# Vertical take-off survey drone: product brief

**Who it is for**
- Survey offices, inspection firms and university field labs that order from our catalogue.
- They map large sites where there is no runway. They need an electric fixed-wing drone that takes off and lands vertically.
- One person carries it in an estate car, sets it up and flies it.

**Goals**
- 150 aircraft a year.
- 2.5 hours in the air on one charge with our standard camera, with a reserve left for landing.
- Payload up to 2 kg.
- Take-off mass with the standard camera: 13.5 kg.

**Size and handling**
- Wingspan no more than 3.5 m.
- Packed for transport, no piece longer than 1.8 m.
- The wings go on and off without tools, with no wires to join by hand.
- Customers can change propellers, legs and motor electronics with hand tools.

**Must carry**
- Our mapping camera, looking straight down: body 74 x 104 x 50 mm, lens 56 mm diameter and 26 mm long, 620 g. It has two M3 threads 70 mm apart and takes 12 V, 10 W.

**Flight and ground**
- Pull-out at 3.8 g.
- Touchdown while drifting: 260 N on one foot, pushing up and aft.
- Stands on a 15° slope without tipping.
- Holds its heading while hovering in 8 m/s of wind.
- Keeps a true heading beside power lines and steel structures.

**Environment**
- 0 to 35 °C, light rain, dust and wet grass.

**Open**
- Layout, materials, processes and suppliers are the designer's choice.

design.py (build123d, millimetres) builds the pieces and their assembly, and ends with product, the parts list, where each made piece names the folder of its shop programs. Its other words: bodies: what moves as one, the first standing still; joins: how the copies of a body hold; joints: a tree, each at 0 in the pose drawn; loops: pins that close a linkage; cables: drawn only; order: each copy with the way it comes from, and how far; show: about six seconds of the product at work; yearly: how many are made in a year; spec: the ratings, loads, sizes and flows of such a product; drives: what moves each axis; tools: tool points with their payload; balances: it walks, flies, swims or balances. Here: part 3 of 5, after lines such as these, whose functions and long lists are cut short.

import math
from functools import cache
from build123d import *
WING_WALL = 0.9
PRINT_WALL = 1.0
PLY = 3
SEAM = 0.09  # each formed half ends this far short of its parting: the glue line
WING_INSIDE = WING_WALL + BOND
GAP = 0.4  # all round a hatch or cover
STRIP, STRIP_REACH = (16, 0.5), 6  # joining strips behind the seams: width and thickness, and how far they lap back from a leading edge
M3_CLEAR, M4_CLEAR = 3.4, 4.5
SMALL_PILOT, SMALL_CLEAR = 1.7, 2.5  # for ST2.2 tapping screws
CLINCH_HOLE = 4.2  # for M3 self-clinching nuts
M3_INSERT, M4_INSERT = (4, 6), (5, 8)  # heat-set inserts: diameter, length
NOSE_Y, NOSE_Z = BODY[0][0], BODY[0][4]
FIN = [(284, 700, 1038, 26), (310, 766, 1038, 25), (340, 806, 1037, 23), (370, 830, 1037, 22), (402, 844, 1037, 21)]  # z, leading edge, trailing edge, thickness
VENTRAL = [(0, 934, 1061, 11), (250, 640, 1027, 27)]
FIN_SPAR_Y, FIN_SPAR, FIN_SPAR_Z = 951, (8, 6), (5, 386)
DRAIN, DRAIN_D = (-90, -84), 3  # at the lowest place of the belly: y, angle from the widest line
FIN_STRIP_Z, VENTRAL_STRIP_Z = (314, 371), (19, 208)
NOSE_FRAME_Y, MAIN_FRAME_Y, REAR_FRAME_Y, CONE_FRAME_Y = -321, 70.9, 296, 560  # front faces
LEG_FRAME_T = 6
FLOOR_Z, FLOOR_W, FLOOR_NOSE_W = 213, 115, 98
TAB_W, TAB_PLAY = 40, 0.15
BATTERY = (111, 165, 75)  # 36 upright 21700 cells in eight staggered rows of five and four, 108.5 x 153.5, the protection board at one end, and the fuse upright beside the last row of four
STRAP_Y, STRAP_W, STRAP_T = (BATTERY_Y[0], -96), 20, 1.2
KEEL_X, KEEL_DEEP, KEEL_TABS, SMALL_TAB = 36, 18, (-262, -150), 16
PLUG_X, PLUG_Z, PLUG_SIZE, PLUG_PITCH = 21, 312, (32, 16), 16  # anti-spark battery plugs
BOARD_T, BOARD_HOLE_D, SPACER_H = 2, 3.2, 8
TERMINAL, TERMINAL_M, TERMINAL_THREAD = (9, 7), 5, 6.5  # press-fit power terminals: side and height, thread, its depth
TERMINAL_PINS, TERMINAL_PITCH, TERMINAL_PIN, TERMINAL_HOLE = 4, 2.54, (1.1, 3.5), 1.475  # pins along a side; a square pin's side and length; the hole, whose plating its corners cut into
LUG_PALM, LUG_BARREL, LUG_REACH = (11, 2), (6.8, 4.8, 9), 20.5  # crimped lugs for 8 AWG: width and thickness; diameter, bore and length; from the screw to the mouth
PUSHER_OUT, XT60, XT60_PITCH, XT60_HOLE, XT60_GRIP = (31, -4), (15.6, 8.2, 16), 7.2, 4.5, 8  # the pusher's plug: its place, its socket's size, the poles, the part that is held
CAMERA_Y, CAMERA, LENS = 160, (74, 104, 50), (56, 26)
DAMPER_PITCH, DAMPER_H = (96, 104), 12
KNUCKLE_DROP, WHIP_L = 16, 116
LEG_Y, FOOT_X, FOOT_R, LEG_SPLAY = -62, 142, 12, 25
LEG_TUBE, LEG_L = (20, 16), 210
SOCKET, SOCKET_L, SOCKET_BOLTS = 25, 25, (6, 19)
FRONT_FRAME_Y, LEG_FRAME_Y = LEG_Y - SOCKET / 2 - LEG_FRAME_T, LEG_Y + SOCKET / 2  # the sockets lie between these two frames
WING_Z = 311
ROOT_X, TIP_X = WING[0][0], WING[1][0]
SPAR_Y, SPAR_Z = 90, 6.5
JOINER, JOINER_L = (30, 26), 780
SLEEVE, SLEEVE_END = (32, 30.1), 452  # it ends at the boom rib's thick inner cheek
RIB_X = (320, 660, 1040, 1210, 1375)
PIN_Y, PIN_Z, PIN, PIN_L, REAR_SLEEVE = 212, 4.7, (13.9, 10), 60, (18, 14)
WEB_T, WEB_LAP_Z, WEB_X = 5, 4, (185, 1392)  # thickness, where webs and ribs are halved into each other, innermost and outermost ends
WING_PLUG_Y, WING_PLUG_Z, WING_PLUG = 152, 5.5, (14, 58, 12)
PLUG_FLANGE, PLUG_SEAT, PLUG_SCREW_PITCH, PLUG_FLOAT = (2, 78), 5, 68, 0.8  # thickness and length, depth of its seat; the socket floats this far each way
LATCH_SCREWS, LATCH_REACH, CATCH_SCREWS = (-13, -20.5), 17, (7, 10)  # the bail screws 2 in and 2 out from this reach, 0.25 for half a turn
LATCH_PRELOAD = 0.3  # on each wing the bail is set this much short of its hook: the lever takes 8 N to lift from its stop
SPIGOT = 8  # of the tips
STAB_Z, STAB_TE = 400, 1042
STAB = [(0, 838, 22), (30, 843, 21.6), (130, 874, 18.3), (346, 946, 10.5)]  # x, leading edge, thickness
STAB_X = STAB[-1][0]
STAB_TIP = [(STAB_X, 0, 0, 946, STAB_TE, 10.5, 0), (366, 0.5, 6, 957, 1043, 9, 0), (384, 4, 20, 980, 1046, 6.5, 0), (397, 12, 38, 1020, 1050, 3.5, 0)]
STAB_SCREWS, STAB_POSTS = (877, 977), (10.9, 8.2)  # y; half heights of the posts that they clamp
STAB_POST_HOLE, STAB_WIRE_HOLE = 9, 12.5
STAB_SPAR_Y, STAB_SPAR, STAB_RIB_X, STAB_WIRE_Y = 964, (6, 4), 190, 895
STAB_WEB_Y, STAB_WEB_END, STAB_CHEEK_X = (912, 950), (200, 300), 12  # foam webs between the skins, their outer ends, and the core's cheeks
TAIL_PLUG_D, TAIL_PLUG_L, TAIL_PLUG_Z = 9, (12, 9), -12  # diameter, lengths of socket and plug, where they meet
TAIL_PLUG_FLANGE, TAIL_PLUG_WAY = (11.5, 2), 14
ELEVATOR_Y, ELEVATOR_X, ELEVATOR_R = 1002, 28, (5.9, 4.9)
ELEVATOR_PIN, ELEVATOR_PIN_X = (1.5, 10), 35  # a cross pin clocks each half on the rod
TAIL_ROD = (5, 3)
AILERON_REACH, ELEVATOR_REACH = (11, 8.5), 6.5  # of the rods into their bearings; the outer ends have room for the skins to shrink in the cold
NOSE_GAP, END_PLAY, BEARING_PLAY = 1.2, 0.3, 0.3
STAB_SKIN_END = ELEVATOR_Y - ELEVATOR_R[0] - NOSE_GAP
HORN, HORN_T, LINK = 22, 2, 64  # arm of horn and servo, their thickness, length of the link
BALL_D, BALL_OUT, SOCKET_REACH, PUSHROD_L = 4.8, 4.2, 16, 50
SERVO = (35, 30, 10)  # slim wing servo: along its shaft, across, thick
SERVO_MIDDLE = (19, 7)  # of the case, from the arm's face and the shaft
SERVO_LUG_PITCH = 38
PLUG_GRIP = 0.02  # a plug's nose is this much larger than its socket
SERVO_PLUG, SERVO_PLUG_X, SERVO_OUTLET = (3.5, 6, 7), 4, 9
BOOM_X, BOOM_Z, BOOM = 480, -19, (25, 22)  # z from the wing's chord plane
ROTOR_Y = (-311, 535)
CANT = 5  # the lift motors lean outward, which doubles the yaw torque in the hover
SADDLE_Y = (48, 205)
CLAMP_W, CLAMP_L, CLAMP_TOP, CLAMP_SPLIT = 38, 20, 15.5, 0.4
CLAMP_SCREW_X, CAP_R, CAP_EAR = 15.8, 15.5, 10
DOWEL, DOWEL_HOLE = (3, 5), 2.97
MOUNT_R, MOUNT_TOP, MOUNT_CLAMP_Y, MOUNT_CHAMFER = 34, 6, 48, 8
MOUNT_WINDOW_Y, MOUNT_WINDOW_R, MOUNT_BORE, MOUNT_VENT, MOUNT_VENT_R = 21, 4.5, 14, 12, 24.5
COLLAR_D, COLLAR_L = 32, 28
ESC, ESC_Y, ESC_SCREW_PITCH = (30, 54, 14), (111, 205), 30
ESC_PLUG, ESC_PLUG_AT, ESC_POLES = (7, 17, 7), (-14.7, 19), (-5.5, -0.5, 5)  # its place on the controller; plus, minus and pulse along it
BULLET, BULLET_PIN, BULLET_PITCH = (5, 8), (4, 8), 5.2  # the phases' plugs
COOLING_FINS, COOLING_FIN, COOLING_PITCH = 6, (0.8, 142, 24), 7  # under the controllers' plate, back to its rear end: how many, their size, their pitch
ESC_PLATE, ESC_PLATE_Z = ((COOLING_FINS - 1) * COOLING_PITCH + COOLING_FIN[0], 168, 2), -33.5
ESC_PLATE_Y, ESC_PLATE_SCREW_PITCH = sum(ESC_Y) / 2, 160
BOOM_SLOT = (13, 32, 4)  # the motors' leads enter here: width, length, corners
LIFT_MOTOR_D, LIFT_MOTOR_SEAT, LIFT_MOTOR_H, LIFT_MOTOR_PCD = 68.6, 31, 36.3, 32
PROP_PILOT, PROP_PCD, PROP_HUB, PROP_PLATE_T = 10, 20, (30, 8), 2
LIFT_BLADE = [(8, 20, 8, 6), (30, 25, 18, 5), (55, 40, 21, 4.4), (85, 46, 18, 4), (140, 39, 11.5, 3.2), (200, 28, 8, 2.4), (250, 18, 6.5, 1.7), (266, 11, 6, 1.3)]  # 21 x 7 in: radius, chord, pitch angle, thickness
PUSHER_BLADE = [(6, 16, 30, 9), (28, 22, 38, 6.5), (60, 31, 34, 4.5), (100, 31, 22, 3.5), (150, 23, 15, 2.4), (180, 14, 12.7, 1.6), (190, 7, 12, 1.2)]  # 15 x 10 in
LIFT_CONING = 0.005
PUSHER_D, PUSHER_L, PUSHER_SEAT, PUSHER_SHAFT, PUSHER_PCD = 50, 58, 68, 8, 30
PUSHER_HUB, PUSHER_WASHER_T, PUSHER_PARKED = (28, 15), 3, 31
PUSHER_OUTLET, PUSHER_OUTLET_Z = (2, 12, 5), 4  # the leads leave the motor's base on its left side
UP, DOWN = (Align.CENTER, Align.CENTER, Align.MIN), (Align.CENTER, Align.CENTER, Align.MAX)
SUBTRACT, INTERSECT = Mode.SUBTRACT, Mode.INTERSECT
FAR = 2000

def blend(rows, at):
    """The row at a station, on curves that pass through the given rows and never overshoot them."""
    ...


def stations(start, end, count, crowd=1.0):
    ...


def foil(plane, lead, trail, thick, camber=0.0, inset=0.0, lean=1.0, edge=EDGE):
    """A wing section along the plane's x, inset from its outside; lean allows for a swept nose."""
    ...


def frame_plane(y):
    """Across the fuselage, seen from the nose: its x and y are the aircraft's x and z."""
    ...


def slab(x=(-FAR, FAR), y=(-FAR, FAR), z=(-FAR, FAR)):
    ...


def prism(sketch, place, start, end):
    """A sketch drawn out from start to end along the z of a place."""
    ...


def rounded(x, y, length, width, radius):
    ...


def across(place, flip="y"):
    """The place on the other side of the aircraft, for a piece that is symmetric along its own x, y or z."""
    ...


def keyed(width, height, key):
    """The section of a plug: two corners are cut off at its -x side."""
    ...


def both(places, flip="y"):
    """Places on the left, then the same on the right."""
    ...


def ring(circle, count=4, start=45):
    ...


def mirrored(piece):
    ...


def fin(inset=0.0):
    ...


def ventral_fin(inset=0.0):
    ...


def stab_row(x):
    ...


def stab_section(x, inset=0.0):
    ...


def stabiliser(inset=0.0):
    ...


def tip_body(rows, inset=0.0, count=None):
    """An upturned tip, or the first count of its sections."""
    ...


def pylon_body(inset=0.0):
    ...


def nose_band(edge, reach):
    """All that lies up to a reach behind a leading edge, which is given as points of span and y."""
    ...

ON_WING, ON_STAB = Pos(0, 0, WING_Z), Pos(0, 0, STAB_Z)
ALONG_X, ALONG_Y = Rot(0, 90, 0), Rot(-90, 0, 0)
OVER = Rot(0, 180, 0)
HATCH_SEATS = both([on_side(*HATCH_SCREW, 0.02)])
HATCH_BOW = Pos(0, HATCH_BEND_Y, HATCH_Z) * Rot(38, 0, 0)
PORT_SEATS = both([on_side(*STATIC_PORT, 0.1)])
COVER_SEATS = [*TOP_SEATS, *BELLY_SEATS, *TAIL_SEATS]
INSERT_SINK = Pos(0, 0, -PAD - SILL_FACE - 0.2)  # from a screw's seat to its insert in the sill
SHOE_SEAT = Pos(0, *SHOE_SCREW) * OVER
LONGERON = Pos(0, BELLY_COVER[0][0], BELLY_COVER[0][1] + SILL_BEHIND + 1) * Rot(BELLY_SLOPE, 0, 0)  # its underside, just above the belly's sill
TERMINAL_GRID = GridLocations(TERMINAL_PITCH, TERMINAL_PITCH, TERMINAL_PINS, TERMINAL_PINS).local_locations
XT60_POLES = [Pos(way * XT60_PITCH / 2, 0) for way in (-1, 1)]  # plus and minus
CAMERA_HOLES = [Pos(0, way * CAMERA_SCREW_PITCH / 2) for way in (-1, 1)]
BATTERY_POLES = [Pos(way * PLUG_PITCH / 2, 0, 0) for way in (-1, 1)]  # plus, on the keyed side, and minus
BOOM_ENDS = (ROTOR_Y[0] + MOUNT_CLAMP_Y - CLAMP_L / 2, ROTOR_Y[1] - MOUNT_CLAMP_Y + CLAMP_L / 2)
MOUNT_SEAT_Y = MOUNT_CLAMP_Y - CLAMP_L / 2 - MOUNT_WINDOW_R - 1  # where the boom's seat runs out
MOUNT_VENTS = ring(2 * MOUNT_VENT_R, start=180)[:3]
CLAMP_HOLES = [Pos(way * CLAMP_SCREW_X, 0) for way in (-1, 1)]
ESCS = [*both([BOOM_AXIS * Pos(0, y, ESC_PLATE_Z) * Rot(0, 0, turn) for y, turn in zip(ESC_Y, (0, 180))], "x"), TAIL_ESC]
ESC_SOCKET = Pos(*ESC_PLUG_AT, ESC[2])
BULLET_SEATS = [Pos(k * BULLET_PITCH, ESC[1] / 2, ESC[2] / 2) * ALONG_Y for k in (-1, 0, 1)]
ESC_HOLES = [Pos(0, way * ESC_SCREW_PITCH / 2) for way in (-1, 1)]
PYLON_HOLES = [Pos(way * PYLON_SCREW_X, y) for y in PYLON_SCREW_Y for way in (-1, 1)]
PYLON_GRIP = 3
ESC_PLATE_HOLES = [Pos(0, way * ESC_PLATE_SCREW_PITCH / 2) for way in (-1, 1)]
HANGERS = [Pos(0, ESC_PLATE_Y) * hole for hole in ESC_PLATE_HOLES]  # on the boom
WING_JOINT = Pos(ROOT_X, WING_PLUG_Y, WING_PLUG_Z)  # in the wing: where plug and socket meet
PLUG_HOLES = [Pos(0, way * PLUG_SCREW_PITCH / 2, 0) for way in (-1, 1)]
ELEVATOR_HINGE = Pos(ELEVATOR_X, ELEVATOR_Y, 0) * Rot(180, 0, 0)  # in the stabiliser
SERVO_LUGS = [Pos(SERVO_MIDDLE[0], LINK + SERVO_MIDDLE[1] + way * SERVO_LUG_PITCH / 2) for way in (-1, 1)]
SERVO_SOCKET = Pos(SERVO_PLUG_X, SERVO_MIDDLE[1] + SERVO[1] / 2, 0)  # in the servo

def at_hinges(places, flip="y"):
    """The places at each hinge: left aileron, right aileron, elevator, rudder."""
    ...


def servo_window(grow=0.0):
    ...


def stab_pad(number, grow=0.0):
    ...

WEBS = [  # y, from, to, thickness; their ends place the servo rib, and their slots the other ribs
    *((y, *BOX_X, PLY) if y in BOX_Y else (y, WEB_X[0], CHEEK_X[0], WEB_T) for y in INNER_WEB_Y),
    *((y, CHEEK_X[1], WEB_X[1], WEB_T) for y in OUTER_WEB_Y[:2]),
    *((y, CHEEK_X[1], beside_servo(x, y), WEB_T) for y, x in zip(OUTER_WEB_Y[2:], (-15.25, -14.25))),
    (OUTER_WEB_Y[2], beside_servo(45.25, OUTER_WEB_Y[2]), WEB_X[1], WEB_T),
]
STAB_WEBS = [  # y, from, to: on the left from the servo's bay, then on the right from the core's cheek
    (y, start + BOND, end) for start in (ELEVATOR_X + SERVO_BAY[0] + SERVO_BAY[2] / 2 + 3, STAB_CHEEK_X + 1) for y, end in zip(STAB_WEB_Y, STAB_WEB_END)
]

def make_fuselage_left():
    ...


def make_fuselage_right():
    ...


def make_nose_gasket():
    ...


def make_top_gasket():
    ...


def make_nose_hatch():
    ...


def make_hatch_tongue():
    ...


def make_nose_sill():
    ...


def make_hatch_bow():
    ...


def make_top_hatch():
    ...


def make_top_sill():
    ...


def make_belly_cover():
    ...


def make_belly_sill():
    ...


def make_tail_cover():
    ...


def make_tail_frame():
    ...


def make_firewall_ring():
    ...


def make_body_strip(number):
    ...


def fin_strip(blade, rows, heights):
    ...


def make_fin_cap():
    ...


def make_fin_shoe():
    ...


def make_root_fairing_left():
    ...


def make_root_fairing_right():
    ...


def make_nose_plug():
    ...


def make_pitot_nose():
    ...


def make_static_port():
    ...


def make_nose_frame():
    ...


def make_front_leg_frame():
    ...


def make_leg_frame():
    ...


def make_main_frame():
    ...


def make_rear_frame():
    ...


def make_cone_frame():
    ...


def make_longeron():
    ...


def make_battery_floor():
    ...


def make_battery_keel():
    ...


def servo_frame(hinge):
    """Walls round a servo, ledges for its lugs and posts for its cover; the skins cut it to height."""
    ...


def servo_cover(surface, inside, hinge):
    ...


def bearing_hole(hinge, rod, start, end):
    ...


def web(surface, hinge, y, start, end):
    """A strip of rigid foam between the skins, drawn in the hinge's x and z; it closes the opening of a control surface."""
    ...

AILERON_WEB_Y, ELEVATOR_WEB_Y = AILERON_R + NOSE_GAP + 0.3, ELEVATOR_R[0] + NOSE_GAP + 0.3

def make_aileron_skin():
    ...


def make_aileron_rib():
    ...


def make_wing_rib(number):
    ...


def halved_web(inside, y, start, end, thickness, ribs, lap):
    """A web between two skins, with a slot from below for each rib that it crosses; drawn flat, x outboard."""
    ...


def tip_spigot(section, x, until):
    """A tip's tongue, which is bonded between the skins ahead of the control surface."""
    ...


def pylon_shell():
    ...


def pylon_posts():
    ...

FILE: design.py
def make_pylon_cover():
    under, rim = ESC_PLATE_Z - ESC_PLATE[2], 1.4
    width, length = (size + 2 * GAP for size in ESC_PLATE[:2])
    with BuildPart() as cover:  # carries nothing: it comes off over the controllers' plate and bares their plugs
        add(pylon_shell() & slab(z=(-FAR, 0)))
        add(pylon_posts() & slab(z=(-FAR, 0)))
        add(prism(rounded(0, ESC_PLATE_Y, width + 2 * rim, length + 2 * rim, rim), Location(), under, under + 10)[0] - pylon_body(0.5))
        with Locations((0, ESC_PLATE_Y, under)):
            Box(width, length, 22, mode=SUBTRACT)
        with Locations(*[Pos(0, 0, -PYLON_GRIP) * hole for hole in PYLON_HOLES]):
            Cylinder(2.6, 40, align=DOWN, mode=SUBTRACT)
            Cylinder(SMALL_CLEAR / 2, 10, mode=SUBTRACT)
    return cover.part


def controller_plate_holes():
    """Place and diameter, all in the fins' middle gap: a drain, the hangers' (wide, for the nylon to grow in the heat) and the controllers'."""
    return [(Location(), DRAIN_D), *((hole, SMALL_CLEAR + 0.5) for hole in ESC_PLATE_HOLES), *((Pos(0, y - ESC_PLATE_Y) * hole, M3_CLEAR) for y in ESC_Y for hole in ESC_HOLES)]


def make_controller_plate():
    """Both controllers lie on it, on heat paste. Its 470 cm2 stand in the air that the rotors draw along the boom:
    at 0.7 W/K, their 23 to 35 W keep it 33 to 50 K above the air, however long the hover lasts."""
    with BuildPart() as plate:
        Box(*ESC_PLATE, align=UP)
        with Locations((0, (ESC_PLATE[1] - COOLING_FIN[1]) / 2)), GridLocations(COOLING_PITCH, 0, COOLING_FINS, 1):
            Box(*COOLING_FIN, align=DOWN)
        for place, d in controller_plate_holes():
            with Locations(place):
                Hole(d / 2)
    return plate.part


def make_plate_hanger():
    r = BOOM[0] / 2 + 0.1
    with BuildPart() as hanger:  # bonded under the boom
        with BuildSketch(Plane.XZ):
            Circle(r + 2)
            with Locations((0, -r - 2)):
                Rectangle(2 * r, 16, mode=INTERSECT)
        extrude(amount=6, both=True)
        with Locations((0, 0, ESC_PLATE_Z)):
            Cylinder(4, -ESC_PLATE_Z - r + 1, align=UP)
            Cylinder(SMALL_PILOT / 2, 9, align=UP, mode=SUBTRACT)
        with Locations(ALONG_Y):
            Cylinder(r, 20, mode=SUBTRACT)
        with Locations((0, 0, -r - 1)):  # a peg in the boom's hole places it
            Cylinder(DOWEL[0] / 2, 2.5, align=UP)
    return hanger.part


def make_boom_saddle():
    with BuildPart() as saddle:
        with BuildSketch(Plane.XZ):
            with Locations((0, (CLAMP_TOP + CLAMP_SPLIT) / 2)):
                Rectangle(CLAMP_W, CLAMP_TOP - CLAMP_SPLIT)
            Circle(BOOM[0] / 2, mode=SUBTRACT)
        extrude(amount=CLAMP_L / 2, both=True)
        with Locations(*CLAMP_HOLES):
            Hole(M3_CLEAR / 2)
    return saddle.part


def make_clamp_cap():
    with BuildPart() as cap:
        with BuildSketch(Plane.XZ) as section:
            Circle(CAP_R)
            Rectangle(CLAMP_W, 2 * CAP_EAR)
            with Locations((0, CAP_R - CLAMP_SPLIT)):
                Rectangle(2 * CLAMP_W, 2 * CAP_R, mode=SUBTRACT)
            Circle(BOOM[0] / 2, mode=SUBTRACT)
            fillet([v for v in section.vertices() if abs(v.Y + CAP_EAR) < 0.01 and abs(v.X) < CAP_R], 3.1)
        extrude(amount=CLAMP_L / 2, both=True)
        with Locations(*CLAMP_HOLES):
            Hole(M3_CLEAR / 2)
        with Locations((0, 0, -CAP_EAR - 1)):
            Cylinder(DOWEL_HOLE / 2, 10, align=DOWN, mode=SUBTRACT)
    return cap.part


def mount_outline():
    front, back = MOUNT_CLAMP_Y - CLAMP_L / 2, MOUNT_CLAMP_Y + CLAMP_L / 2
    with BuildSketch() as outline:
        Circle(MOUNT_R)
        with Locations((0, back / 2)):
            Rectangle(CLAMP_W, back)
        fillet([v for v in outline.vertices() if 0 < v.Y < front], 9)
    return outline.sketch


def mount_window():
    front = MOUNT_CLAMP_Y - CLAMP_L / 2
    return rounded(0, (MOUNT_WINDOW_Y + front) / 2, BOOM[0], front - MOUNT_WINDOW_Y, MOUNT_WINDOW_R)

def make_motor_mount():
    with BuildPart() as mount:
        with BuildSketch(Plane.XY.offset(CLAMP_SPLIT)):
            add(mount_outline())
        extrude(amount=MOUNT_TOP - CLAMP_SPLIT)
        with Locations((0, MOUNT_CLAMP_Y, CLAMP_SPLIT)):
            Box(CLAMP_W, CLAMP_L, CLAMP_TOP - CLAMP_SPLIT, align=UP)
        chamfer(mount.edges().filter_by(Axis.Y).group_by(Axis.Z)[-1], MOUNT_CHAMFER)
        add(prism(mount_window(), Location(), 0, MOUNT_TOP), mode=SUBTRACT)  # the leads' way into the boom
        with Locations(Pos(0, MOUNT_SEAT_Y, 0) * ALONG_Y):
            Cylinder(BOOM[0] / 2, 2 * CLAMP_L, align=UP, mode=SUBTRACT)
        Hole(MOUNT_BORE / 2)
        with Locations(*ring(LIFT_MOTOR_PCD)):
            Hole(M4_CLEAR / 2)
        with Locations(*MOUNT_VENTS):
            Hole(MOUNT_VENT / 2)
        with Locations(*[Pos(0, MOUNT_CLAMP_Y) * hole for hole in CLAMP_HOLES]):
            Hole(1.5)  # M3
    return mount.part


def make_boom_collar():
    with BuildPart() as collar:
        with BuildSketch(Plane.XZ):
            r, bore = COLLAR_D / 2, BOOM[0] / 2 + 0.05
            Polygon((bore, 0), (r - 0.5, 0), (r, 0.5), (r, COLLAR_L - 6), (bore + 1, COLLAR_L), (bore, COLLAR_L), align=None)
        revolve(axis=Axis.Z)
    return collar.part


def make_hub_plate():
    with BuildPart() as plate:
        with BuildSketch():
            Circle(PROP_HUB[0] / 2 - 1)
            Circle(3, mode=SUBTRACT)
            with Locations(*ring(PROP_PCD, 2, 0)):
                Circle(M3_CLEAR / 2, mode=SUBTRACT)
        extrude(amount=PROP_PLATE_T)
    return plate.part


# ================================================================ stabiliser
@cache
def stab_shell():
    with BuildPart() as shell:
        add(stabiliser())
        add(stabiliser(WING_WALL), mode=SUBTRACT)
        add(slab(x=(SEAM - STAB_X, STAB_X - SEAM), y=(0, STAB_SKIN_END - SEAM)), mode=INTERSECT)
        with Locations(*[(0, y, 0) for y in STAB_SCREWS]):
            Cylinder(STAB_POST_HOLE / 2, 40, mode=SUBTRACT)
    return shell.part


def make_upper_stabiliser_skin():
    with BuildPart() as skin:
        add(stab_shell() & slab(z=(SEAM, FAR)))
    return skin.part


def make_lower_stabiliser_skin():
    with BuildPart() as skin:
        add(stab_shell() & slab(z=(-FAR, -SEAM)))
        add(prism(servo_window(), ELEVATOR_HINGE, 0, 30), mode=SUBTRACT)
        with Locations((0, STAB_WIRE_Y, 0)):
            Cylinder(STAB_WIRE_HOLE / 2, 40, mode=SUBTRACT)
        for number in (0, 1):
            add(prism(stab_pad(number, 0.3), Location(), -20, 0), mode=SUBTRACT)
    return skin.part


def make_stabiliser_strip():
    reach = STAB_X - SPIGOT - 0.5
    with BuildPart() as strip:  # behind the leading edge's seam
        add(prism(nose_band([stab_row(x)[:2] for x in stations(-reach, reach, 21)], STRIP_REACH), Location(), -20, 20))
        add(stabiliser(WING_INSIDE), mode=INTERSECT)
        add(stabiliser(WING_INSIDE + STRIP[1]), mode=SUBTRACT)
    return strip.part


def make_stabiliser_core():
    inner = ELEVATOR_X - HORN_T - END_PLAY
    with BuildPart() as core:  # screw posts, elevator bearings and servo bay in one
        add(servo_frame(ELEVATOR_HINGE))
        for way in (-1, 1):
            add(slab(x=(way * STAB_CHEEK_X - 1, way * STAB_CHEEK_X + 1), y=(STAB[0][1] + 16, STAB_SPAR_Y), z=(-20, 20)))
            add(slab(x=(way * (inner - 6) - 4, way * (inner - 6) + 4), y=(STAB_SPAR_Y - 6, ELEVATOR_Y + 7), z=(-20, 20)))
        for y in (STAB_SCREWS[0], STAB_SPAR_Y, STAB_SCREWS[1]):
            add(slab(x=(-13 if y < STAB_WIRE_Y else 6 - inner, 13 if y < STAB_WIRE_Y else inner - 6), y=(y - 4.5, y + 4.5), z=(-20, 20)))
        add(slab(x=(-13, 13), y=(STAB_WIRE_Y - 7.5, STAB_WIRE_Y + 7.5), z=(-20, -5.5)))
        add(stabiliser(WING_INSIDE), mode=INTERSECT)
        with Locations((0, STAB_WIRE_Y, 0)):
            Cylinder(TAIL_PLUG_D / 2 + 0.1, 40, mode=SUBTRACT)
        with Locations((0, STAB_WIRE_Y, TAIL_PLUG_Z + TAIL_PLUG_FLANGE[1])):  # the plug's shoulder
            Cylinder(STAB_WIRE_HOLE / 2, 5, align=DOWN, mode=SUBTRACT)
        with BuildPart():  # the fixed trailing edge between the elevators
            add(stabiliser() & slab(x=(1.2 - inner, inner - 1.2), y=(STAB_SKIN_END + SEAM, FAR)))
            add(stabiliser(PRINT_WALL + 0.2) & slab(x=(11 - inner, inner - 11), y=(0, STAB_TE - 8)), mode=SUBTRACT)
        for number, (y, height) in enumerate(zip(STAB_SCREWS, STAB_POSTS)):
            add(prism(stab_pad(number), Location(), -height, 0))
            with Locations((0, y, 0)):
                Cylinder(4.2, height, align=UP)
                Cylinder(M4_CLEAR / 2, 40, mode=SUBTRACT)
        for way in (-1, 1):
            with Locations(Pos(way * (inner - 2), ELEVATOR_Y, 0) * ALONG_X):
                Cylinder(4, 4)
        add(bearing_hole(ELEVATOR_HINGE, TAIL_ROD[0], -2 * ELEVATOR_X, 0), mode=SUBTRACT)
        with Locations(Pos(0, STAB_SPAR_Y, 0) * ALONG_X):
            Cylinder(STAB_SPAR[0] / 2 + 0.1, 200, mode=SUBTRACT)
        with Locations(Pos(0, STAB_WIRE_Y, 0) * ALONG_X):
            Cylinder(6, 40, mode=SUBTRACT)
    return core.part


def make_stabiliser_rib():
    _, lead, thick = blend(STAB, STAB_RIB_X + PLY)
    with BuildPart() as rib:
        with BuildSketch():
            add(Face(foil(Plane.XY, lead, STAB_TE, thick, 0, WING_INSIDE)))
            with Locations((ELEVATOR_Y - ELEVATOR_WEB_Y - PLY - 0.1 + 50, 0), (lead + STRIP_REACH + 0.5 - 50, 0)):
                Rectangle(100, 40, mode=SUBTRACT)
            with Locations((STAB_SPAR_Y, 0)):
                Circle(STAB_SPAR[0] / 2 + 0.08, mode=SUBTRACT)
            with Locations(*[(y, 20) for y in STAB_WEB_Y]):
                Rectangle(WEB_T + TAB_PLAY, 40, mode=SUBTRACT)
        extrude(amount=PLY)
    return rib.part


def make_stabiliser_web(number):
    """Rigid PET foam, as in the wing. Bonded to both skins, the webs keep them from buckling up to 2.4 times the tail's 85 N."""
    with BuildPart() as strip:
        extrude(halved_web(stabiliser(WING_INSIDE), *STAB_WEBS[number - 1], WEB_T, [STAB_RIB_X], 0), WEB_T, dir=(0, 0, 1))
    return strip.part


def make_elevator_web():
    return web(stabiliser(WING_INSIDE), ELEVATOR_HINGE, ELEVATOR_WEB_Y, -HORN_T - 1.8, STAB_X - ELEVATOR_X - 1)


def make_elevator_servo_cover():
    return servo_cover(stabiliser(), stabiliser(WING_INSIDE), ELEVATOR_HINGE)


def make_stabiliser_tip_left():
    with BuildPart() as tip:
        add(tip_body(STAB_TIP))
        add(tip_spigot(stab_section(STAB_X, WING_INSIDE + 0.1), STAB_X, ELEVATOR_Y - ELEVATOR_WEB_Y - PLY - 1))
        with Locations(Pos(STAB_X - SPIGOT, STAB_SPAR_Y, 0) * ALONG_X):
            Cylinder(STAB_SPAR[0] / 2 + 0.1, 2 * SPIGOT, mode=SUBTRACT)
        add(bearing_hole(ELEVATOR_HINGE, TAIL_ROD[0], 0, STAB_X - ELEVATOR_X + 8.5), mode=SUBTRACT)
    return tip.part


def make_stabiliser_tip_right():
    return mirrored(make_stabiliser_tip_left())


# ================================================================ bought pieces
def tube(size, length, start=0.0):
    with BuildPart() as stock:
        with Locations((0, 0, start)):
            Cylinder(size[0] / 2, length, align=UP)
            if size[1]:
                Cylinder(size[1] / 2, length, align=UP, mode=SUBTRACT)
    return stock.part


def make_boom_left():
    pins = [*(Pos(0, y + way * MOUNT_CLAMP_Y) * Rot(0, CANT, 0) for y, way in zip(ROTOR_Y, (1, -1))), *(Pos(0, y) for y in SADDLE_Y), *HANGERS]
    with BuildPart() as boom:
        add(ALONG_Y * tube(BOOM, BOOM_ENDS[1] - BOOM_ENDS[0], BOOM_ENDS[0]))
        with Locations(*pins):
            Cylinder(DOWEL[0] / 2 + 0.2, BOOM[0], align=DOWN, mode=SUBTRACT)
        add(boom_slot(), mode=SUBTRACT)
    return boom.part


def make_boom_right():
    return mirrored(make_boom_left())


def make_elevator_rod():
    with BuildPart() as rod:  # along x, about the stabiliser's middle
        add(ALONG_X * tube(TAIL_ROD, 2 * (STAB_X + ELEVATOR_REACH), -STAB_X - ELEVATOR_REACH))
        with Locations(*[(way * ELEVATOR_PIN_X, 0, 0) for way in (-1, 1)]):
            Cylinder(ELEVATOR_PIN[0] / 2 + 0.05, 2 * TAIL_ROD[0], mode=SUBTRACT)
    return rod.part


def make_incidence_pin():
    with BuildPart() as pin:
        add(tube(PIN, PIN_L))
        chamfer(pin.faces().sort_by(Axis.Z)[0].outer_wire().edges(), 1)
    return pin.part


def boom_slot(grow=0.0):
    width, length, corner = BOOM_SLOT
    return prism(rounded(0, ESC_PLATE_Y, width + 2 * grow, length + 2 * grow, corner + grow), Location(), -BOOM[0], 0)[0]


def make_boom_grommet():
    with BuildPart() as grommet:  # keeps the leads off the carbon's edge
        for bore, grow in ((BOOM[1] - 1, 0), (BOOM[0], 1.5)):
            add(ALONG_Y * tube((BOOM[0] + 2, bore), 2 * ESC_PLATE_Y) & boom_slot(grow))
        add(boom_slot(-1), mode=SUBTRACT)
    return grommet.part


def make_grommet(hole, bore, flange):
    with BuildPart() as grommet:  # pushed in from one side; its panel reaches down from z = 0
        with BuildSketch(Plane.XZ):
            Polygon((bore / 2, -PLY - 2.5), (hole / 2 - 0.5, -PLY - 2.5), (hole / 2 + 0.8, -PLY), (hole / 2, -PLY), (hole / 2, 0), (flange / 2, 0), (flange / 2, 2), (bore / 2, 2), align=None)
        revolve(axis=Axis.Z)
    return grommet.part


def make_standoff():
    with BuildPart() as standoff:
        with BuildSketch():
            RegularPolygon(2.75, 6, major_radius=False, rotation=30)
        extrude(amount=SPACER_H)
        Cylinder(1.5, 6, align=DOWN)
        with Locations((0, 0, SPACER_H)):
            Cylinder(1.5, 6, align=DOWN, mode=SUBTRACT)
    return standoff.part


def make_power_terminal():
    with BuildPart() as terminal:  # stands on the board
        Box(TERMINAL[0], TERMINAL[0], TERMINAL[1], align=UP)
        with Locations(*TERMINAL_GRID):
            Box(TERMINAL_PIN[0], TERMINAL_PIN[0], TERMINAL_PIN[1], align=DOWN)
        with Locations((0, 0, TERMINAL[1])):
            Cylinder(TERMINAL_M / 2, TERMINAL_THREAD, align=DOWN, mode=SUBTRACT)
    return terminal.part


def make_cable_lug():
    (width, thick), (barrel, bore, length) = LUG_PALM, LUG_BARREL
    with BuildPart() as lug:  # its wire leaves toward +x
        with BuildSketch():
            Circle(width / 2)
            Rectangle(width / 2, width, align=(Align.MIN, Align.CENTER))
            Circle(TERMINAL_M / 2 + 0.15, mode=SUBTRACT)
        extrude(amount=thick)
        with BuildSketch(Plane.XZ):  # the flat palm opens into the barrel
            Polygon((width / 2, 0), (LUG_REACH - length, 0), (LUG_REACH - length, barrel), (width / 2, thick), align=None)
        extrude(amount=barrel / 2 + 0.2, both=True)
        with Locations(Pos(LUG_REACH, 0, barrel / 2) * ALONG_X):
            Cylinder(barrel / 2 - 0.01, length, align=DOWN)
            Cylinder(bore / 2, length, align=DOWN, mode=SUBTRACT)
    return lug.part


def make_terminal_screw():
    with BuildPart() as bolt:  # ISO 4762 M5 x 8, on its captive washer, which is drawn pressed flat
        with Locations((0, 0, 1)):
            add(screw(TERMINAL_M, 8, 8.5, 5, 0.4, 4))
        Cylinder(5, 1, align=UP)
    return bolt.part


def xt60_section(inset=0.0):
    """Its two cut corners lie at the minus pole."""
    return Rot(0, 0, 180) * keyed(XT60[0] - 2 * inset, XT60[1] - 2 * inset, 2.6 - inset / 2)


def make_pusher_socket():
    with BuildPart() as socket:  # stands on the board
        extrude(xt60_section(), XT60[2])
        add(prism(xt60_section(0.8), Location(), XT60[2] - XT60_GRIP, XT60[2]), mode=SUBTRACT)
        with Locations(*XT60_POLES):
            Cylinder(XT60_HOLE / 2 - 0.1, BOARD_T + 1, align=DOWN)
    return socket.part


def make_pusher_plug():
    with BuildPart() as plug:  # it pushes in toward -z
        extrude(xt60_section(), XT60_GRIP)
        extrude(xt60_section(0.8 - PLUG_GRIP / 2), 0.5 - XT60_GRIP)
    return plug.part


def make_leg():
    low, high = (LEG_L - SOCKET_L + z for z in SOCKET_BOLTS)
    with BuildPart() as leg:  # its notch stops on the upper bolt, which lines up the hole for the lower one
        add(tube(LEG_TUBE, LEG_L))
        with BuildSketch(Plane.XZ):
            with Locations((0, low), (0, high)):
                Circle(M3_CLEAR / 2)
            Polygon((-M3_CLEAR / 2, high), (M3_CLEAR / 2, high), (M3_CLEAR, LEG_L), (-M3_CLEAR, LEG_L), align=None)
        extrude(amount=SOCKET / 2, both=True, mode=SUBTRACT)
    return leg.part


def make_foot():
    with BuildPart() as foot:
        with BuildSketch(Plane.XZ):
            with BuildLine():
                CenterArc((0, 0), FOOT_R, -90, 90)
                Polyline((FOOT_R, 0), (FOOT_R - 0.8, 14), (LEG_TUBE[0] / 2 + 0.05, 14), (LEG_TUBE[0] / 2 + 0.05, 0), (0, 0), (0, -FOOT_R))
            make_face()
        revolve(axis=Axis.Z)
    return foot.part


def screw(d, length, head, height, crown=0.0, key=0.0, tip=0.12):
    """A screw on its head's seat; crown rounds the head, key is its hexagon socket, or 0 for a cross recess."""
    with BuildPart() as bolt:
        Cylinder(head / 2, height, align=UP)
        if crown:
            chamfer(bolt.edges().sort_by(Axis.Z)[-1], crown)
        Cylinder(d / 2, length, align=DOWN)
        chamfer(bolt.faces().sort_by(Axis.Z)[0].edges(), tip * d)
        with BuildSketch(Plane.XY.offset(height)):
            if key:
                RegularPolygon(key / 2, 6, major_radius=False)
            else:
                Rectangle(d, d / 4)
                Rectangle(d / 4, d)
        extrude(amount=-height / 2, mode=SUBTRACT)
    return bolt.part


def make_cap_screw(length):  # ISO 4762 M3
    return screw(3, length, 5.5, 3, 0.25, 2.5)


def make_button_screw(d, length):  # ISO 7380
    return screw(d, length, 1.9 * d, 0.55 * d, 0.38 * d, 2 if d == 3 else 2.5)


def make_tapping_screw(d, length):
    return screw(d, length, 1.9 * d, 0.83 * d, 0.24 * d, tip=0.4)


def make_thumb_screw():
    with BuildPart() as thumb:
        Cylinder(6, 2.5, align=UP)
        with PolarLocations(6, 24):
            Box(0.6, 0.6, 6, rotation=(0, 0, 45), mode=SUBTRACT)
        Cylinder(1.5, 6, align=DOWN)
    return thumb.part


def make_nut(d, flats, height, locked=0.0):
    with BuildPart() as nut:
        with BuildSketch():
            RegularPolygon(flats / 2, 6, major_radius=False)
        extrude(amount=height)
        if locked:
            Cylinder(0.47 * flats, locked, align=UP)
        Hole(d / 2)
    return nut.part


def make_clinch_nut():
    with BuildPart() as nut:  # M3, on the sheet's face
        Cylinder(3.15, 1.5, align=UP)
        Cylinder(CLINCH_HOLE / 2, 0.9, align=DOWN)
        Cylinder(1.5, 6, mode=SUBTRACT)
    return nut.part


def outrunner_base(diameter, height, circle, neck, top, shaft):
    with BuildPart() as base:
        Cylinder(diameter / 2, height, align=UP)
        Cylinder(neck / 2, top, align=UP)
        Hole(shaft / 2 + 0.02)
        with Locations(*ring(circle)):
            Cylinder(2, height, align=UP, mode=SUBTRACT)  # M4
    return base.part


def outrunner_windings(diameter, neck, start, end, slots):
    with BuildPart() as windings:
        with BuildSketch(Plane.XY.offset(start)):
            Circle(diameter / 2)
            Circle(neck / 2, mode=SUBTRACT)
            with PolarLocations(diameter / 2, slots):
                Rectangle(diameter / 3, 1.2, mode=SUBTRACT)
        extrude(amount=end - start)
    return windings.part


def outrunner_bell(diameter, gap, start, end, seat, seat_d, shaft):
    with BuildPart() as bell:
        with Locations((0, 0, start)):
            Cylinder(diameter / 2, end - start, align=UP)
            chamfer(bell.edges().filter_by(GeomType.CIRCLE).sort_by(Axis.Z)[-1], 2)
            Cylinder(gap / 2, end - start - 4, align=UP, mode=SUBTRACT)
        with Locations((0, 0, end)), PolarLocations((gap + seat_d) / 4, 6, start_angle=30):
            Cylinder((gap - seat_d) / 4 - 1.5, 10, mode=SUBTRACT)
        with Locations((0, 0, seat)):
            Cylinder(seat_d / 2, seat - end, align=DOWN)
            Cylinder(shaft / 2, seat - 1, align=DOWN)
    return bell.part


def make_lift_motor_base():
    return outrunner_base(58, 6, LIFT_MOTOR_PCD, 22, 24, 8)


def make_lift_motor_windings():
    return outrunner_windings(61, 22, 8, 22, 24)


def make_lift_motor_bell():
    with BuildPart() as bell:
        add(outrunner_bell(LIFT_MOTOR_D, 61.6, 6.5, 28, LIFT_MOTOR_SEAT, PROP_HUB[0], 8))
        with Locations((0, 0, LIFT_MOTOR_SEAT)):
            Cylinder(PROP_PILOT / 2, LIFT_MOTOR_H - LIFT_MOTOR_SEAT, align=UP)
            with Locations(*ring(PROP_PCD, 2, 0)):
                Cylinder(1.5, 7, align=DOWN, mode=SUBTRACT)  # M3
    return bell.part


def make_pusher_motor_base():
    with BuildPart() as base:
        add(outrunner_base(PUSHER_D - 2, 8, PUSHER_PCD, 18, PUSHER_L - 4, PUSHER_SHAFT))
        with Locations((PUSHER_D / 2 - 1, 0, PUSHER_OUTLET_Z)):  # the leads' sleeve
            Box(*PUSHER_OUTLET)
    return base.part


def make_pusher_motor_windings():
    return outrunner_windings(41, 18, 14, 46, 12)


def make_pusher_motor_bell():
    with BuildPart() as bell:
        add(outrunner_bell(PUSHER_D, 42, 9, PUSHER_L, PUSHER_SEAT, 22, PUSHER_SHAFT))
        with Locations((0, 0, PUSHER_SEAT)):
            Cylinder(PUSHER_SHAFT / 2, PUSHER_HUB[1] + PUSHER_WASHER_T + 11, align=UP)
    return bell.part


def propeller(rows, hub, bore, coning=0.0):
    """Two blades along x, for turning anticlockwise about z and pulling toward +z."""
    sections = []
    for r in stations(rows[0][0], rows[-1][0], 16):
        _, chord, pitch, thick = blend(rows, r)
        aft = (0, -math.cos(math.radians(pitch)), -math.sin(math.radians(pitch)))
        sections.append(foil(Plane((r, 0, hub[1] / 2 + coning * r), aft, (-1, 0, 0)), -0.42 * chord, 0.58 * chord, thick, 0.03 * chord * (r > hub[0]), edge=0.25))
    blade = Solid.make_loft(sections)
    with BuildPart() as prop:
        Cylinder(hub[0] / 2, hub[1], align=UP)
        with PolarLocations(0, 2):
            add(blade)
        with Locations((0, 0, 0), Pos(0, 0, hub[1]) * OVER):
            Cylinder(hub[0] / 2 + 0.5, 5, align=DOWN, mode=SUBTRACT)
        Hole(bore / 2 + 0.03)
    return prop.part


def make_anticlockwise_propeller():
    with BuildPart() as prop:
        add(propeller(LIFT_BLADE, PROP_HUB, PROP_PILOT, LIFT_CONING))
        with Locations(*ring(PROP_PCD, 2, 0)):
            Hole(M3_CLEAR / 2)
    return prop.part


def make_clockwise_propeller():
    return mirrored(make_anticlockwise_propeller())


def make_pusher_propeller():
    return propeller(PUSHER_BLADE, PUSHER_HUB, PUSHER_SHAFT)


def case(size, radius=2.0, holes=(), deep=5):
    """A plain unit that stands on z = 0, with M3 holes in its base."""
    with BuildPart() as unit:
        Box(*size, align=UP)
        fillet(unit.edges().filter_by(Axis.Z), radius)
        chamfer(unit.faces().sort_by(Axis.Z)[-1].edges(), min(radius / 2, 1.5))
        if holes:
            with Locations(*holes):
                Cylinder(1.5, deep, align=UP, mode=SUBTRACT)
    return unit.part


def controller_nose(grow=0.0):
    return keyed(ESC_PLUG[0] - 1.9 + grow, ESC_PLUG[1] - 1.9 + grow, 1.2)


def make_motor_controller():
    with BuildPart() as controller:
        add(case(ESC, 2, ESC_HOLES, 5.5))
        with Locations(ESC_SOCKET):
            Box(ESC_PLUG[0] + 0.6, ESC_PLUG[1] + 0.6, 7, align=DOWN)
        add(prism(controller_nose(), ESC_SOCKET, -5.2, 0), mode=SUBTRACT)
        with Locations(*BULLET_SEATS):
            Cylinder((BULLET_PIN[0] - PLUG_GRIP) / 2, BULLET_PIN[1] + 0.5, align=DOWN, mode=SUBTRACT)
    return controller.part


def make_controller_plug():
    with BuildPart() as plug:  # supply and pulse; it pushes in toward -z
        Box(*ESC_PLUG, align=UP)
        extrude(controller_nose(PLUG_GRIP), -5)
    return plug.part


def make_phase_plug():
    with BuildPart() as plug:
        Cylinder(BULLET[0] / 2, BULLET[1], align=UP)
        Cylinder(BULLET_PIN[0] / 2, BULLET_PIN[1], align=DOWN)
        chamfer(plug.edges().sort_by(Axis.Z)[0], 0.8)
    return plug.part


def make_camera():
    with BuildPart() as camera:  # hangs from z = 0
        add(OVER * case(CAMERA, 6, CAMERA_HOLES, 6))
        Cylinder(LENS[0] / 2, CAMERA[2] + LENS[1], align=DOWN)
        with Locations((0, 0, -CAMERA[2] - LENS[1])):
            Cone(LENS[0] / 2 - 3, LENS[0] / 4, 4, align=UP, mode=SUBTRACT)
    return camera.part


def make_damper():
    with BuildPart() as damper:
        Cylinder(4.5, DAMPER_H, align=DOWN)
        Cylinder(1.5, 8, align=UP)
        with Locations((0, 0, -DAMPER_H)):
            Cylinder(1.5, 5.5, align=UP, mode=SUBTRACT)
    return damper.part


def make_battery_strap():
    with BuildPart() as strap:
        with BuildSketch(Plane.XZ):
            with Locations((0, (BATTERY[2] + PLY) / 2)):
                RectangleRounded(BATTERY[0] + 2 * STRAP_T, BATTERY[2] + PLY + 2 * STRAP_T, STRAP_T)
                Rectangle(BATTERY[0], BATTERY[2] + PLY, mode=SUBTRACT)
        extrude(amount=STRAP_W / 2, both=True)
    return strap.part


PLUG_DEEP, PLUG_NOSE, PLUG_PIN = (18, 18), 11, 8  # socket behind its flange and plug ahead of it; the plug's nose; the pins' diameter
ALONG_PLUG = Rot(90, 0, 0)  # z out of the socket, toward the nose


def make_battery_socket():
    with BuildPart() as socket:  # the aircraft's half: two pins, sunk in a keyed shroud
        add(slab(x=(-PLUG_SIZE[0] / 2, PLUG_SIZE[0] / 2), y=(-2, PLUG_DEEP[0]), z=(-PLUG_SIZE[1] / 2, PLUG_SIZE[1] / 2)))
        with Locations((0, -1, 0)):
            Box(PLUG_SIZE[0] + 4, 2, PLUG_SIZE[1] + 4)
        add(prism(keyed(PLUG_SIZE[0] - 2.8, PLUG_SIZE[1] - 2.8, 3), ALONG_PLUG, 1.8 - PLUG_NOSE, 2), mode=SUBTRACT)
        with Locations(*[pole * Pos(0, PLUG_NOSE - 1.8, 0) * ALONG_PLUG for pole in BATTERY_POLES]):
            Cylinder(PLUG_PIN / 2, PLUG_NOSE - 1.5, align=UP)
    return socket.part


def make_battery_plug():
    with BuildPart() as plug:  # the pack's half: its live contacts lie deep in a keyed nose
        with Locations((0, -2 - PLUG_DEEP[1] / 2, 0)):
            Box(PLUG_SIZE[0], PLUG_DEEP[1], PLUG_SIZE[1])
        add(prism(keyed(PLUG_SIZE[0] - 3, PLUG_SIZE[1] - 3, 3), ALONG_PLUG, 2 - PLUG_NOSE, 2))
        chamfer(plug.faces().sort_by(Axis.Y)[-1].edges(), 0.7)
        with Locations(*[pole * Pos(0, PLUG_NOSE - 2, 0) * ALONG_PLUG for pole in BATTERY_POLES]):
            Cylinder((PLUG_PIN - PLUG_GRIP) / 2, PLUG_NOSE, align=UP, mode=SUBTRACT)
    return plug.part


WING_POLES = [(-16, 6), (-7, 6), *((y, 1.6) for y in (3, 6.5, 10, 13.5, 17))]  # place along y, diameter: plus, minus, two controllers' pulses, the servo's three
GUIDE, GUIDE_TIP, GUIDE_Y = (4, 16), (1.4, 4), 25  # the plug's guide pins centre the socket before the poles meet
BUSH, BUSH_FLANGE = (4, PLUG_FLANGE[0] + 0.2), (7.5, 0.8)  # the socket floats on these


def wing_connector(way):
    """The plug (way 1) or the socket (-1), from the face where they meet."""
    with BuildPart() as half:
        with Locations((way * WING_PLUG[0] / 2, 0, 0)):
            Box(*WING_PLUG)
        with Locations((way * (PLUG_SEAT - PLUG_FLANGE[0] / 2), 0, 0)):
            Box(*PLUG_FLANGE, WING_PLUG[2])
        with Locations(*[hole * ALONG_X for hole in PLUG_HOLES]):
            Cylinder(SMALL_CLEAR / 2 if way > 0 else BUSH[0] / 2 + PLUG_FLOAT, 4 * PLUG_SEAT, mode=SUBTRACT)
        for y, d, length, point in (*((y, d, 9, (d / 2, d / 3)) for y, d in WING_POLES), *((side * GUIDE_Y, *GUIDE, GUIDE_TIP) for side in (-1, 1))):
            with Locations(Pos(0, y, 0) * Rot(0, -90, 0)):
                if way > 0:
                    Cylinder(d / 2, length - point[1], align=UP)
                    with Locations((0, 0, length - point[1])):
                        Cone(d / 2, point[0] / 2, point[1], align=UP)
                else:
                    Cylinder(d / 2 + (0.05 if length > WING_PLUG[0] else 0.15), length + 1, align=UP, mode=SUBTRACT)
                    Cone(d / 2 + 0.7, d / 2, 0.7, align=UP, mode=SUBTRACT)
    return half.part


def make_socket_bush():
    with BuildPart() as bush:
        Cylinder(BUSH[0] / 2, BUSH[1], align=UP)
        with Locations((0, 0, BUSH[1])):
            Cylinder(BUSH_FLANGE[0] / 2, BUSH_FLANGE[1], align=UP)
        Hole(SMALL_CLEAR / 2)
    return bush.part


def tail_nose(grow=0.0):
    with BuildSketch() as section:  # keyed by its flat
        Circle(TAIL_PLUG_D / 2 - 1 + grow)
        with Locations((-TAIL_PLUG_D + 1.8 - grow, 0)):
            Rectangle(TAIL_PLUG_D, TAIL_PLUG_D, mode=SUBTRACT)
    return section.sketch


def make_tail_plug():
    with BuildPart() as plug:  # in the stabiliser, mouth down
        Cylinder(TAIL_PLUG_D / 2, TAIL_PLUG_L[1], align=UP)
        Cylinder(TAIL_PLUG_FLANGE[0] / 2, TAIL_PLUG_FLANGE[1], align=UP)
        extrude(tail_nose(), 5.2, mode=SUBTRACT)
        with PolarLocations(1.8, 3):
            with Locations((0, 0, 5.2)):
                Cylinder(0.5, 4.2, align=DOWN)
    return plug.part


def make_tail_socket():
    with BuildPart() as socket:  # on the fin's lead: pushed on by hand before the stabiliser is set down
        Cylinder(TAIL_PLUG_D / 2, TAIL_PLUG_L[0], align=DOWN)
        extrude(tail_nose(), 5)
        chamfer(socket.faces().sort_by(Axis.Z)[-1].edges(), 0.3)
        with PolarLocations(1.8, 3):
            Cylinder(0.49, 5, align=UP, mode=SUBTRACT)
    return socket.part


def servo_nose(grow=0.0):
    return keyed(SERVO_PLUG[0] - 1 + grow, SERVO_PLUG[2] - 1 + grow, 0.7)


def make_servo_plug():
    with BuildPart() as plug:  # it pushes in toward -y
        with Locations((0, SERVO_PLUG[1] / 2, 0)):
            Box(*SERVO_PLUG)
        add(prism(servo_nose(PLUG_GRIP), ALONG_PLUG, 0, 3))
    return plug.part


def make_servo_case():
    with BuildPart() as servo:  # its shaft lies along x
        with Locations(SERVO_MIDDLE):
            Box(*SERVO)
            fillet(servo.edges().filter_by(Axis.X), 1.5)
            Box(7, SERVO_LUG_PITCH + 6, 2)
        with Locations(*[Pos(0, -LINK) * lug for lug in SERVO_LUGS]):
            Cylinder(SMALL_CLEAR / 2, 4, mode=SUBTRACT)
        with Locations(ALONG_X):
            Cylinder(2.53, 9, align=UP, mode=SUBTRACT)
        add(prism(servo_nose(), SERVO_SOCKET * ALONG_PLUG, 0, 3.2), mode=SUBTRACT)
    return servo.part


def make_servo_output():
    with BuildPart() as output:
        with BuildSketch(Plane.YZ):
            Polygon((-4, 0), (4, 0), (2.8, HORN), (-2.8, HORN), align=None)
            Circle(4)
            with Locations((0, HORN)):
                Circle(2.8)
                Circle(1, mode=SUBTRACT)  # M2
        extrude(amount=-HORN_T)
        with Locations(ALONG_X):
            Cylinder(2.5, 9, align=UP)
    return output.part


def make_ball_stud():
    with BuildPart() as stud:  # on its seat, the thread toward -z
        with Locations((0, 0, BALL_OUT)):
            Sphere(BALL_D / 2)
        Cylinder(1.1, BALL_OUT, align=UP)
        Cylinder(1, 4.5, align=DOWN)
        with BuildSketch():
            RegularPolygon(2, 6, major_radius=False)
        extrude(amount=1.2)
    return stud.part


def make_ball_socket():
    with BuildPart() as socket:  # on the same origin as its stud, the shank along +y
        with Locations((0, 0, BALL_OUT)):
            Cylinder(3.8, 3.4)
            with Locations(ALONG_Y):
                Cylinder(1.6, 6, align=UP)
            with Locations(Pos(0, 5, 0) * ALONG_Y):
                Cylinder(2.3, SOCKET_REACH - 5, align=UP)
            with Locations(Pos(0, 6, 0) * ALONG_Y):
                Cylinder(1.25, SOCKET_REACH - 6, align=UP, mode=SUBTRACT)  # M2.5
            Sphere(BALL_D / 2 + 0.02, mode=SUBTRACT)
    return socket.part


def make_aerial_base():
    with BuildPart() as base:
        Cylinder(4.5, KNUCKLE_DROP + 4, align=DOWN)
        Cylinder(3.175, 8, align=UP)  # SMA, 1/4-36
        with Locations((0, 0, -KNUCKLE_DROP + 5)):
            Box(4, 12, 12, align=DOWN, mode=SUBTRACT)
        with Locations(Pos(0, 0, -KNUCKLE_DROP) * ALONG_X):
            Cylinder(1, 6)
    return base.part


def make_aerial_whip():
    with BuildPart() as whip:  # folded aft, about its knuckle
        with BuildSketch(Plane.YZ):
            with Locations((3, 0)):
                SlotOverall(13, 7)
            Circle(0.99, mode=SUBTRACT)
        extrude(amount=2, both=True)
        with Locations(Pos(0, 6, 0) * ALONG_Y):
            Cone(4.5, 3.5, WHIP_L - 6, align=UP)
    return whip.part


def make_safety_switch():
    with BuildPart() as switch:
        Cylinder(5.5, 2, align=DOWN)
        Cylinder(3, 4, align=DOWN)
        Cylinder(4, 14, align=UP)
    return switch.part


# An adjustable toggle latch with a safety catch, drawn shut: the pivot along y, the bail toward +x.
# The bail's pull passes under the pivot and holds the lever on its stop; the safety catch springs over the lever's tail, and a thumb pushes it back.
LATCH_PIVOT_Z, BAIL_Z, BAIL_X, LATCH_TOP = 6.2, 4.6, -5, 11
LATCH_TAIL, LEVER_TAIL, TRUNNION_D = -30, -26, 5  # the ends of the base and of the lever's flat top
SAFETY_STRIP, SAFETY_HOOK = (6, 0.25), 1.3  # width and thickness; how far it reaches over the lever


def make_latch_base():
    with BuildPart() as base:
        add(slab(x=(LATCH_TAIL, 3.5), y=(-4.85, 4.85), z=(0, 1)))
        with BuildSketch(Plane.XZ):
            with Locations((0, LATCH_PIVOT_Z)):
                Circle(3.5)
                Rectangle(7, LATCH_PIVOT_Z, align=(Align.CENTER, Align.MAX))
        extrude(amount=4.85, both=True)
        with Locations(Pos(0, 0, LATCH_PIVOT_Z) * ALONG_Y):  # a rivet in each ear
            Cylinder(1.25, 13.4)
        add(slab(x=(-6, 6), y=(-3.85, 3.85), z=(1, 20)), mode=SUBTRACT)
        add(slab(x=(LEVER_TAIL + 1, LEVER_TAIL + 2), y=(-4, 4), z=(0, LATCH_TOP - 1)))  # the lever's stop
        with Locations(*[(x, 0, 0) for x in LATCH_SCREWS]):
            Hole(1.6)
    return base.part


def make_latch_lever():
    tip = LEVER_TAIL - 6
    with BuildPart() as lever:
        with BuildSketch(Plane.XZ):
            Polygon((0, 1.4), (0, LATCH_TOP), (LEVER_TAIL, LATCH_TOP), (tip, LATCH_TOP + 2), (tip, LATCH_TOP + 1), (LEVER_TAIL, LATCH_TOP - 1), (-22, LATCH_TOP - 2), (-6, 2.5), align=None)
            with Locations((0, LATCH_PIVOT_Z)):
                Circle(LATCH_TOP - LATCH_PIVOT_Z)
                Circle(1.3, mode=SUBTRACT)
            with Locations((BAIL_X, BAIL_Z)):
                Circle(1.05, mode=SUBTRACT)
        extrude(amount=6, both=True)
        add(slab(x=(-40, 0), y=(-5, 5), z=(0, LATCH_TOP - 1)), mode=SUBTRACT)
        add(slab(x=(0, 10), y=(-5, 5), z=(0, 20)), mode=SUBTRACT)
        with BuildSketch(Plane.XY.offset(LATCH_TOP)):  # windows for the driver and for the safety catch
            SlotCenterPoint((sum(LATCH_SCREWS) / 2, 0), (LATCH_SCREWS[0], 0), 6.2)
            with Locations((LEVER_TAIL, 0)):
                Rectangle(3.6, SAFETY_STRIP[0] + 0.6, align=(Align.MAX, Align.CENTER))
        extrude(amount=3, both=True, mode=SUBTRACT)
    return lever.part

def make_latch_trunnion():
    with BuildPart() as trunnion:
        with Locations(Pos(BAIL_X, 0, BAIL_Z) * ALONG_Y):
            Cylinder(TRUNNION_D / 2, 7.4)
            Cylinder(1, 12)
        with Locations(Pos(BAIL_X, 0, BAIL_Z) * ALONG_X):
            Cylinder(1.5, 2 * TRUNNION_D, mode=SUBTRACT)  # M3
    return trunnion.part


def make_latch_bail():
    bar, eye, tail = LATCH_REACH + LATCH_PRELOAD + 1, 8, BAIL_X - TRUNNION_D / 2
    with BuildPart() as bail:  # an eye on a threaded shank, as it sits: sprung out by the preload. On its hook it cannot turn
        with BuildLine():
            FilletPolyline(*[(x, y, BAIL_Z) for x, y in ((bar, -6.5), (bar, 6.5), (bar - eye, 6.5), (bar - eye, -6.5))], radius=1.5, close=True)
        with BuildSketch(Plane((bar, 0, BAIL_Z), z_dir=(0, 1, 0))):
            Circle(1)
        sweep()
        with Locations(Pos(tail, 0, BAIL_Z) * ALONG_X):
            Cylinder(1.5, bar - eye + 1.2 - tail, align=UP)  # M3
    return bail.part


def make_latch_safety_catch():
    width, thick = SAFETY_STRIP
    foot, hook, post = 1 + thick / 2, LATCH_TOP + thick / 2, LEVER_TAIL - 0.3
    with BuildPart() as catch:  # spot-welded to the base; the closing lever pushes it back by its ramp
        with BuildSketch(Plane.XZ):
            with BuildLine():
                FilletPolyline((LATCH_TAIL, foot), (post, foot), (post, hook), (LEVER_TAIL + SAFETY_HOOK, hook), (post - 1, hook + 3.5), radius=0.3)
            trace(line_width=thick)
        extrude(amount=width / 2, both=True)
    return catch.part


def make_catch_plate():
    with BuildPart() as plate:
        add(prism(rounded(5.7, 0, 11, 18, 1.5), Location(), 0, 1))
        with BuildSketch(Plane.XZ):
            Polygon((-1, 0), (1, 0), (1, 1), (0, 1), (0, 6.8), (2, 8.1), (2, 9.1), (-1, 7.3), align=None)
        extrude(amount=4.75, both=True)
        with Locations(*[(CATCH_SCREWS[0], way * CATCH_SCREWS[1] / 2, 0) for way in (-1, 1)]):
            Hole(1.6)
    return plate.part


# ================================================================ assembly
FLAT_RIB = Plane((0, 0, 0), (0, 1, 0), (1, 0, 0)).location  # a rib drawn flat, set upright
STUD = Pos(-HORN_T, 0, HORN) * Rot(0, -90, 0)  # in a hinge's frame, on the horn
AT_SERVO = Pos(0, LINK, 0)
AIRSPEED_Y, AIRSPEED, RADIO, RECEIVER = NOSE_FRAME_Y - 12, (26, 18, 9), (16, 50, 30), (18, 40, 9)


def wing_pair(*places, flip="y"):
    return both([ON_WING * place for place in places], flip)


def flat_pair(place, thickness):
    """A piece cut from sheet, on the left and turned over on the right."""
    return [place, across(place * Pos(0, 0, thickness), "z")]


def frame_at(y, thickness=PLY):
    return frame_plane(y + thickness).location


def web_place(hinge, y):
    return hinge * Pos(0, y + PLY, 0) * Rot(90, 0, 0)


def wing_webs(number):
    y, _, _, thickness = WEBS[number - 1]
    return flat_pair(ON_WING * frame_at(y - thickness / 2, thickness), thickness)


def stabiliser_web(number):
    return flat_pair(ON_STAB * frame_at(STAB_WEBS[number - 1][0] - WEB_T / 2, WEB_T), WEB_T)[(number - 1) // len(STAB_WEB_Y)]


CONTROLLER_PLUGS = [esc * ESC_SOCKET for esc in ESCS]
SERVO_PLUGS = at_hinges([AT_SERVO * SERVO_SOCKET], "z")
SOCKET_BUSHES = [WING_JOINT * hole * Pos(-PLUG_SEAT, 0, 0) * ALONG_X for hole in PLUG_HOLES]
PLUG_SCREWS = [*(bush * Pos(0, 0, BUSH[1] + BUSH_FLANGE[1]) for bush in SOCKET_BUSHES), *(WING_JOINT * hole * Pos(PLUG_SEAT - PLUG_FLANGE[0], 0, 0) * Rot(0, -90, 0) for hole in PLUG_HOLES)]


if __name__ == "__main__":
    aileron_skin, aileron_rib = make_aileron_skin(), make_aileron_rib()
    m3_short, m4_short = make_button_screw(3, 6), make_button_screw(4, 10)
    m3_long, small_screw, long_screw = make_button_screw(3, 8), make_tapping_screw(2.2, 6.5), make_tapping_screw(2.2, 9.5)
    wing_ribs = [make_wing_rib(number) for number in range(1, len(RIB_X) + 1)]

    def at(places, piece):
        return [place * piece for place in places]

    assembly = Compound(children=[
        Location() * make_fuselage_left(),  # Fuselage left-1
        Location() * make_fuselage_right(),  # Fuselage right-1
        Location() * make_nose_plug(),  # Nose plug-1
        Location() * make_nose_hatch(),  # Nose hatch-1
        Location() * make_hatch_tongue(),  # Hatch tongue-1
        Location() * make_nose_sill(),  # Nose sill-1
        HATCH_BOW * make_hatch_bow(),  # Hatch bow-1
        Location() * make_nose_gasket(),  # Nose gasket-1
        Location() * make_top_gasket(),  # Top gasket-1
        Location() * make_top_hatch(),  # Top hatch-1
        Location() * make_top_sill(),  # Top sill-1
        Location() * make_belly_cover(),  # Belly cover-1
        Location() * make_belly_sill(),  # Belly sill-1
        Location() * make_tail_cover(),  # Tail cover-1
        Location() * make_tail_frame(),  # Tail frame-1
        Location() * make_firewall_ring(),  # Firewall ring-1
        Location() * make_body_strip(1),  # Front keel strip-1
        Location() * make_body_strip(2),  # Rear keel strip-1
        Location() * make_body_strip(3),  # Front spine strip-1
        Location() * make_body_strip(4),  # Rear spine strip-1
        Location() * fin_strip(fin, FIN, FIN_STRIP_Z),  # Fin strip-1
        Location() * fin_strip(ventral_fin, VENTRAL, VENTRAL_STRIP_Z),  # Ventral strip-1
        Location() * make_fin_cap(),  # Fin cap-1
        Location() * make_fin_shoe(),  # Fin shoe-1
        SHOE_SEAT * make_tapping_screw(2.9, 13),  # Shoe screw-1
        Pos(0, FIN_SPAR_Y, FIN_SPAR_Z[0]) * tube(FIN_SPAR, FIN_SPAR_Z[1] - FIN_SPAR_Z[0]),  # Fin spar-1
        ON_WING * make_root_fairing_left(),  # Root fairing left-1
        ON_WING * make_root_fairing_right(),  # Root fairing right-1
        Pos(-ROOT_X + 0.5, SPAR_Y, WING_Z + SPAR_Z) * ALONG_X * tube(SLEEVE, 2 * ROOT_X - 1),  # Centre sleeve-1
        Pos(-ROOT_X + 0.5, PIN_Y, WING_Z + PIN_Z) * ALONG_X * tube(REAR_SLEEVE, 2 * ROOT_X - 1),  # Rear sleeve-1
        Pos(-JOINER_L / 2, SPAR_Y, WING_Z + SPAR_Z) * ALONG_X * tube(JOINER, JOINER_L),  # Wing joiner-1
        Pos(0, NOSE_Y - SEAM, NOSE_Z) * Rot(90, 0, 0) * make_pitot_nose(),  # Pitot nose-1
        *at(PORT_SEATS, make_static_port()),  # Static port
        *at(HATCH_SEATS, make_thumb_screw()),  # Hatch screw
        *at(COVER_SEATS, m3_long),  # Cover screw with nylon patch
        *at([seat * INSERT_SINK for seat in HATCH_SEATS + COVER_SEATS], tube((M3_INSERT[0], 3), M3_INSERT[1], -M3_INSERT[1])),  # Sill insert
        frame_at(NOSE_FRAME_Y) * make_nose_frame(),  # Nose frame-1
        frame_at(FRONT_FRAME_Y, LEG_FRAME_T) * make_front_leg_frame(),  # Front leg frame-1
        frame_at(LEG_FRAME_Y, LEG_FRAME_T) * make_leg_frame(),  # Leg frame-1
        frame_at(MAIN_FRAME_Y) * make_main_frame(),  # Main frame-1
        frame_at(REAR_FRAME_Y) * make_rear_frame(),  # Rear frame-1
        frame_at(CONE_FRAME_Y) * make_cone_frame(),  # Cone frame-1
        *at(flat_pair(LONGERON, PLY), make_longeron()),  # Longeron
        Pos(0, 0, FLOOR_Z) * make_battery_floor(),  # Battery floor-1
        *at([Pos(way * KEEL_X - PLY / 2, 0, FLOOR_Z) * FLAT_RIB for way in (1, -1)], make_battery_keel()),  # Battery keel
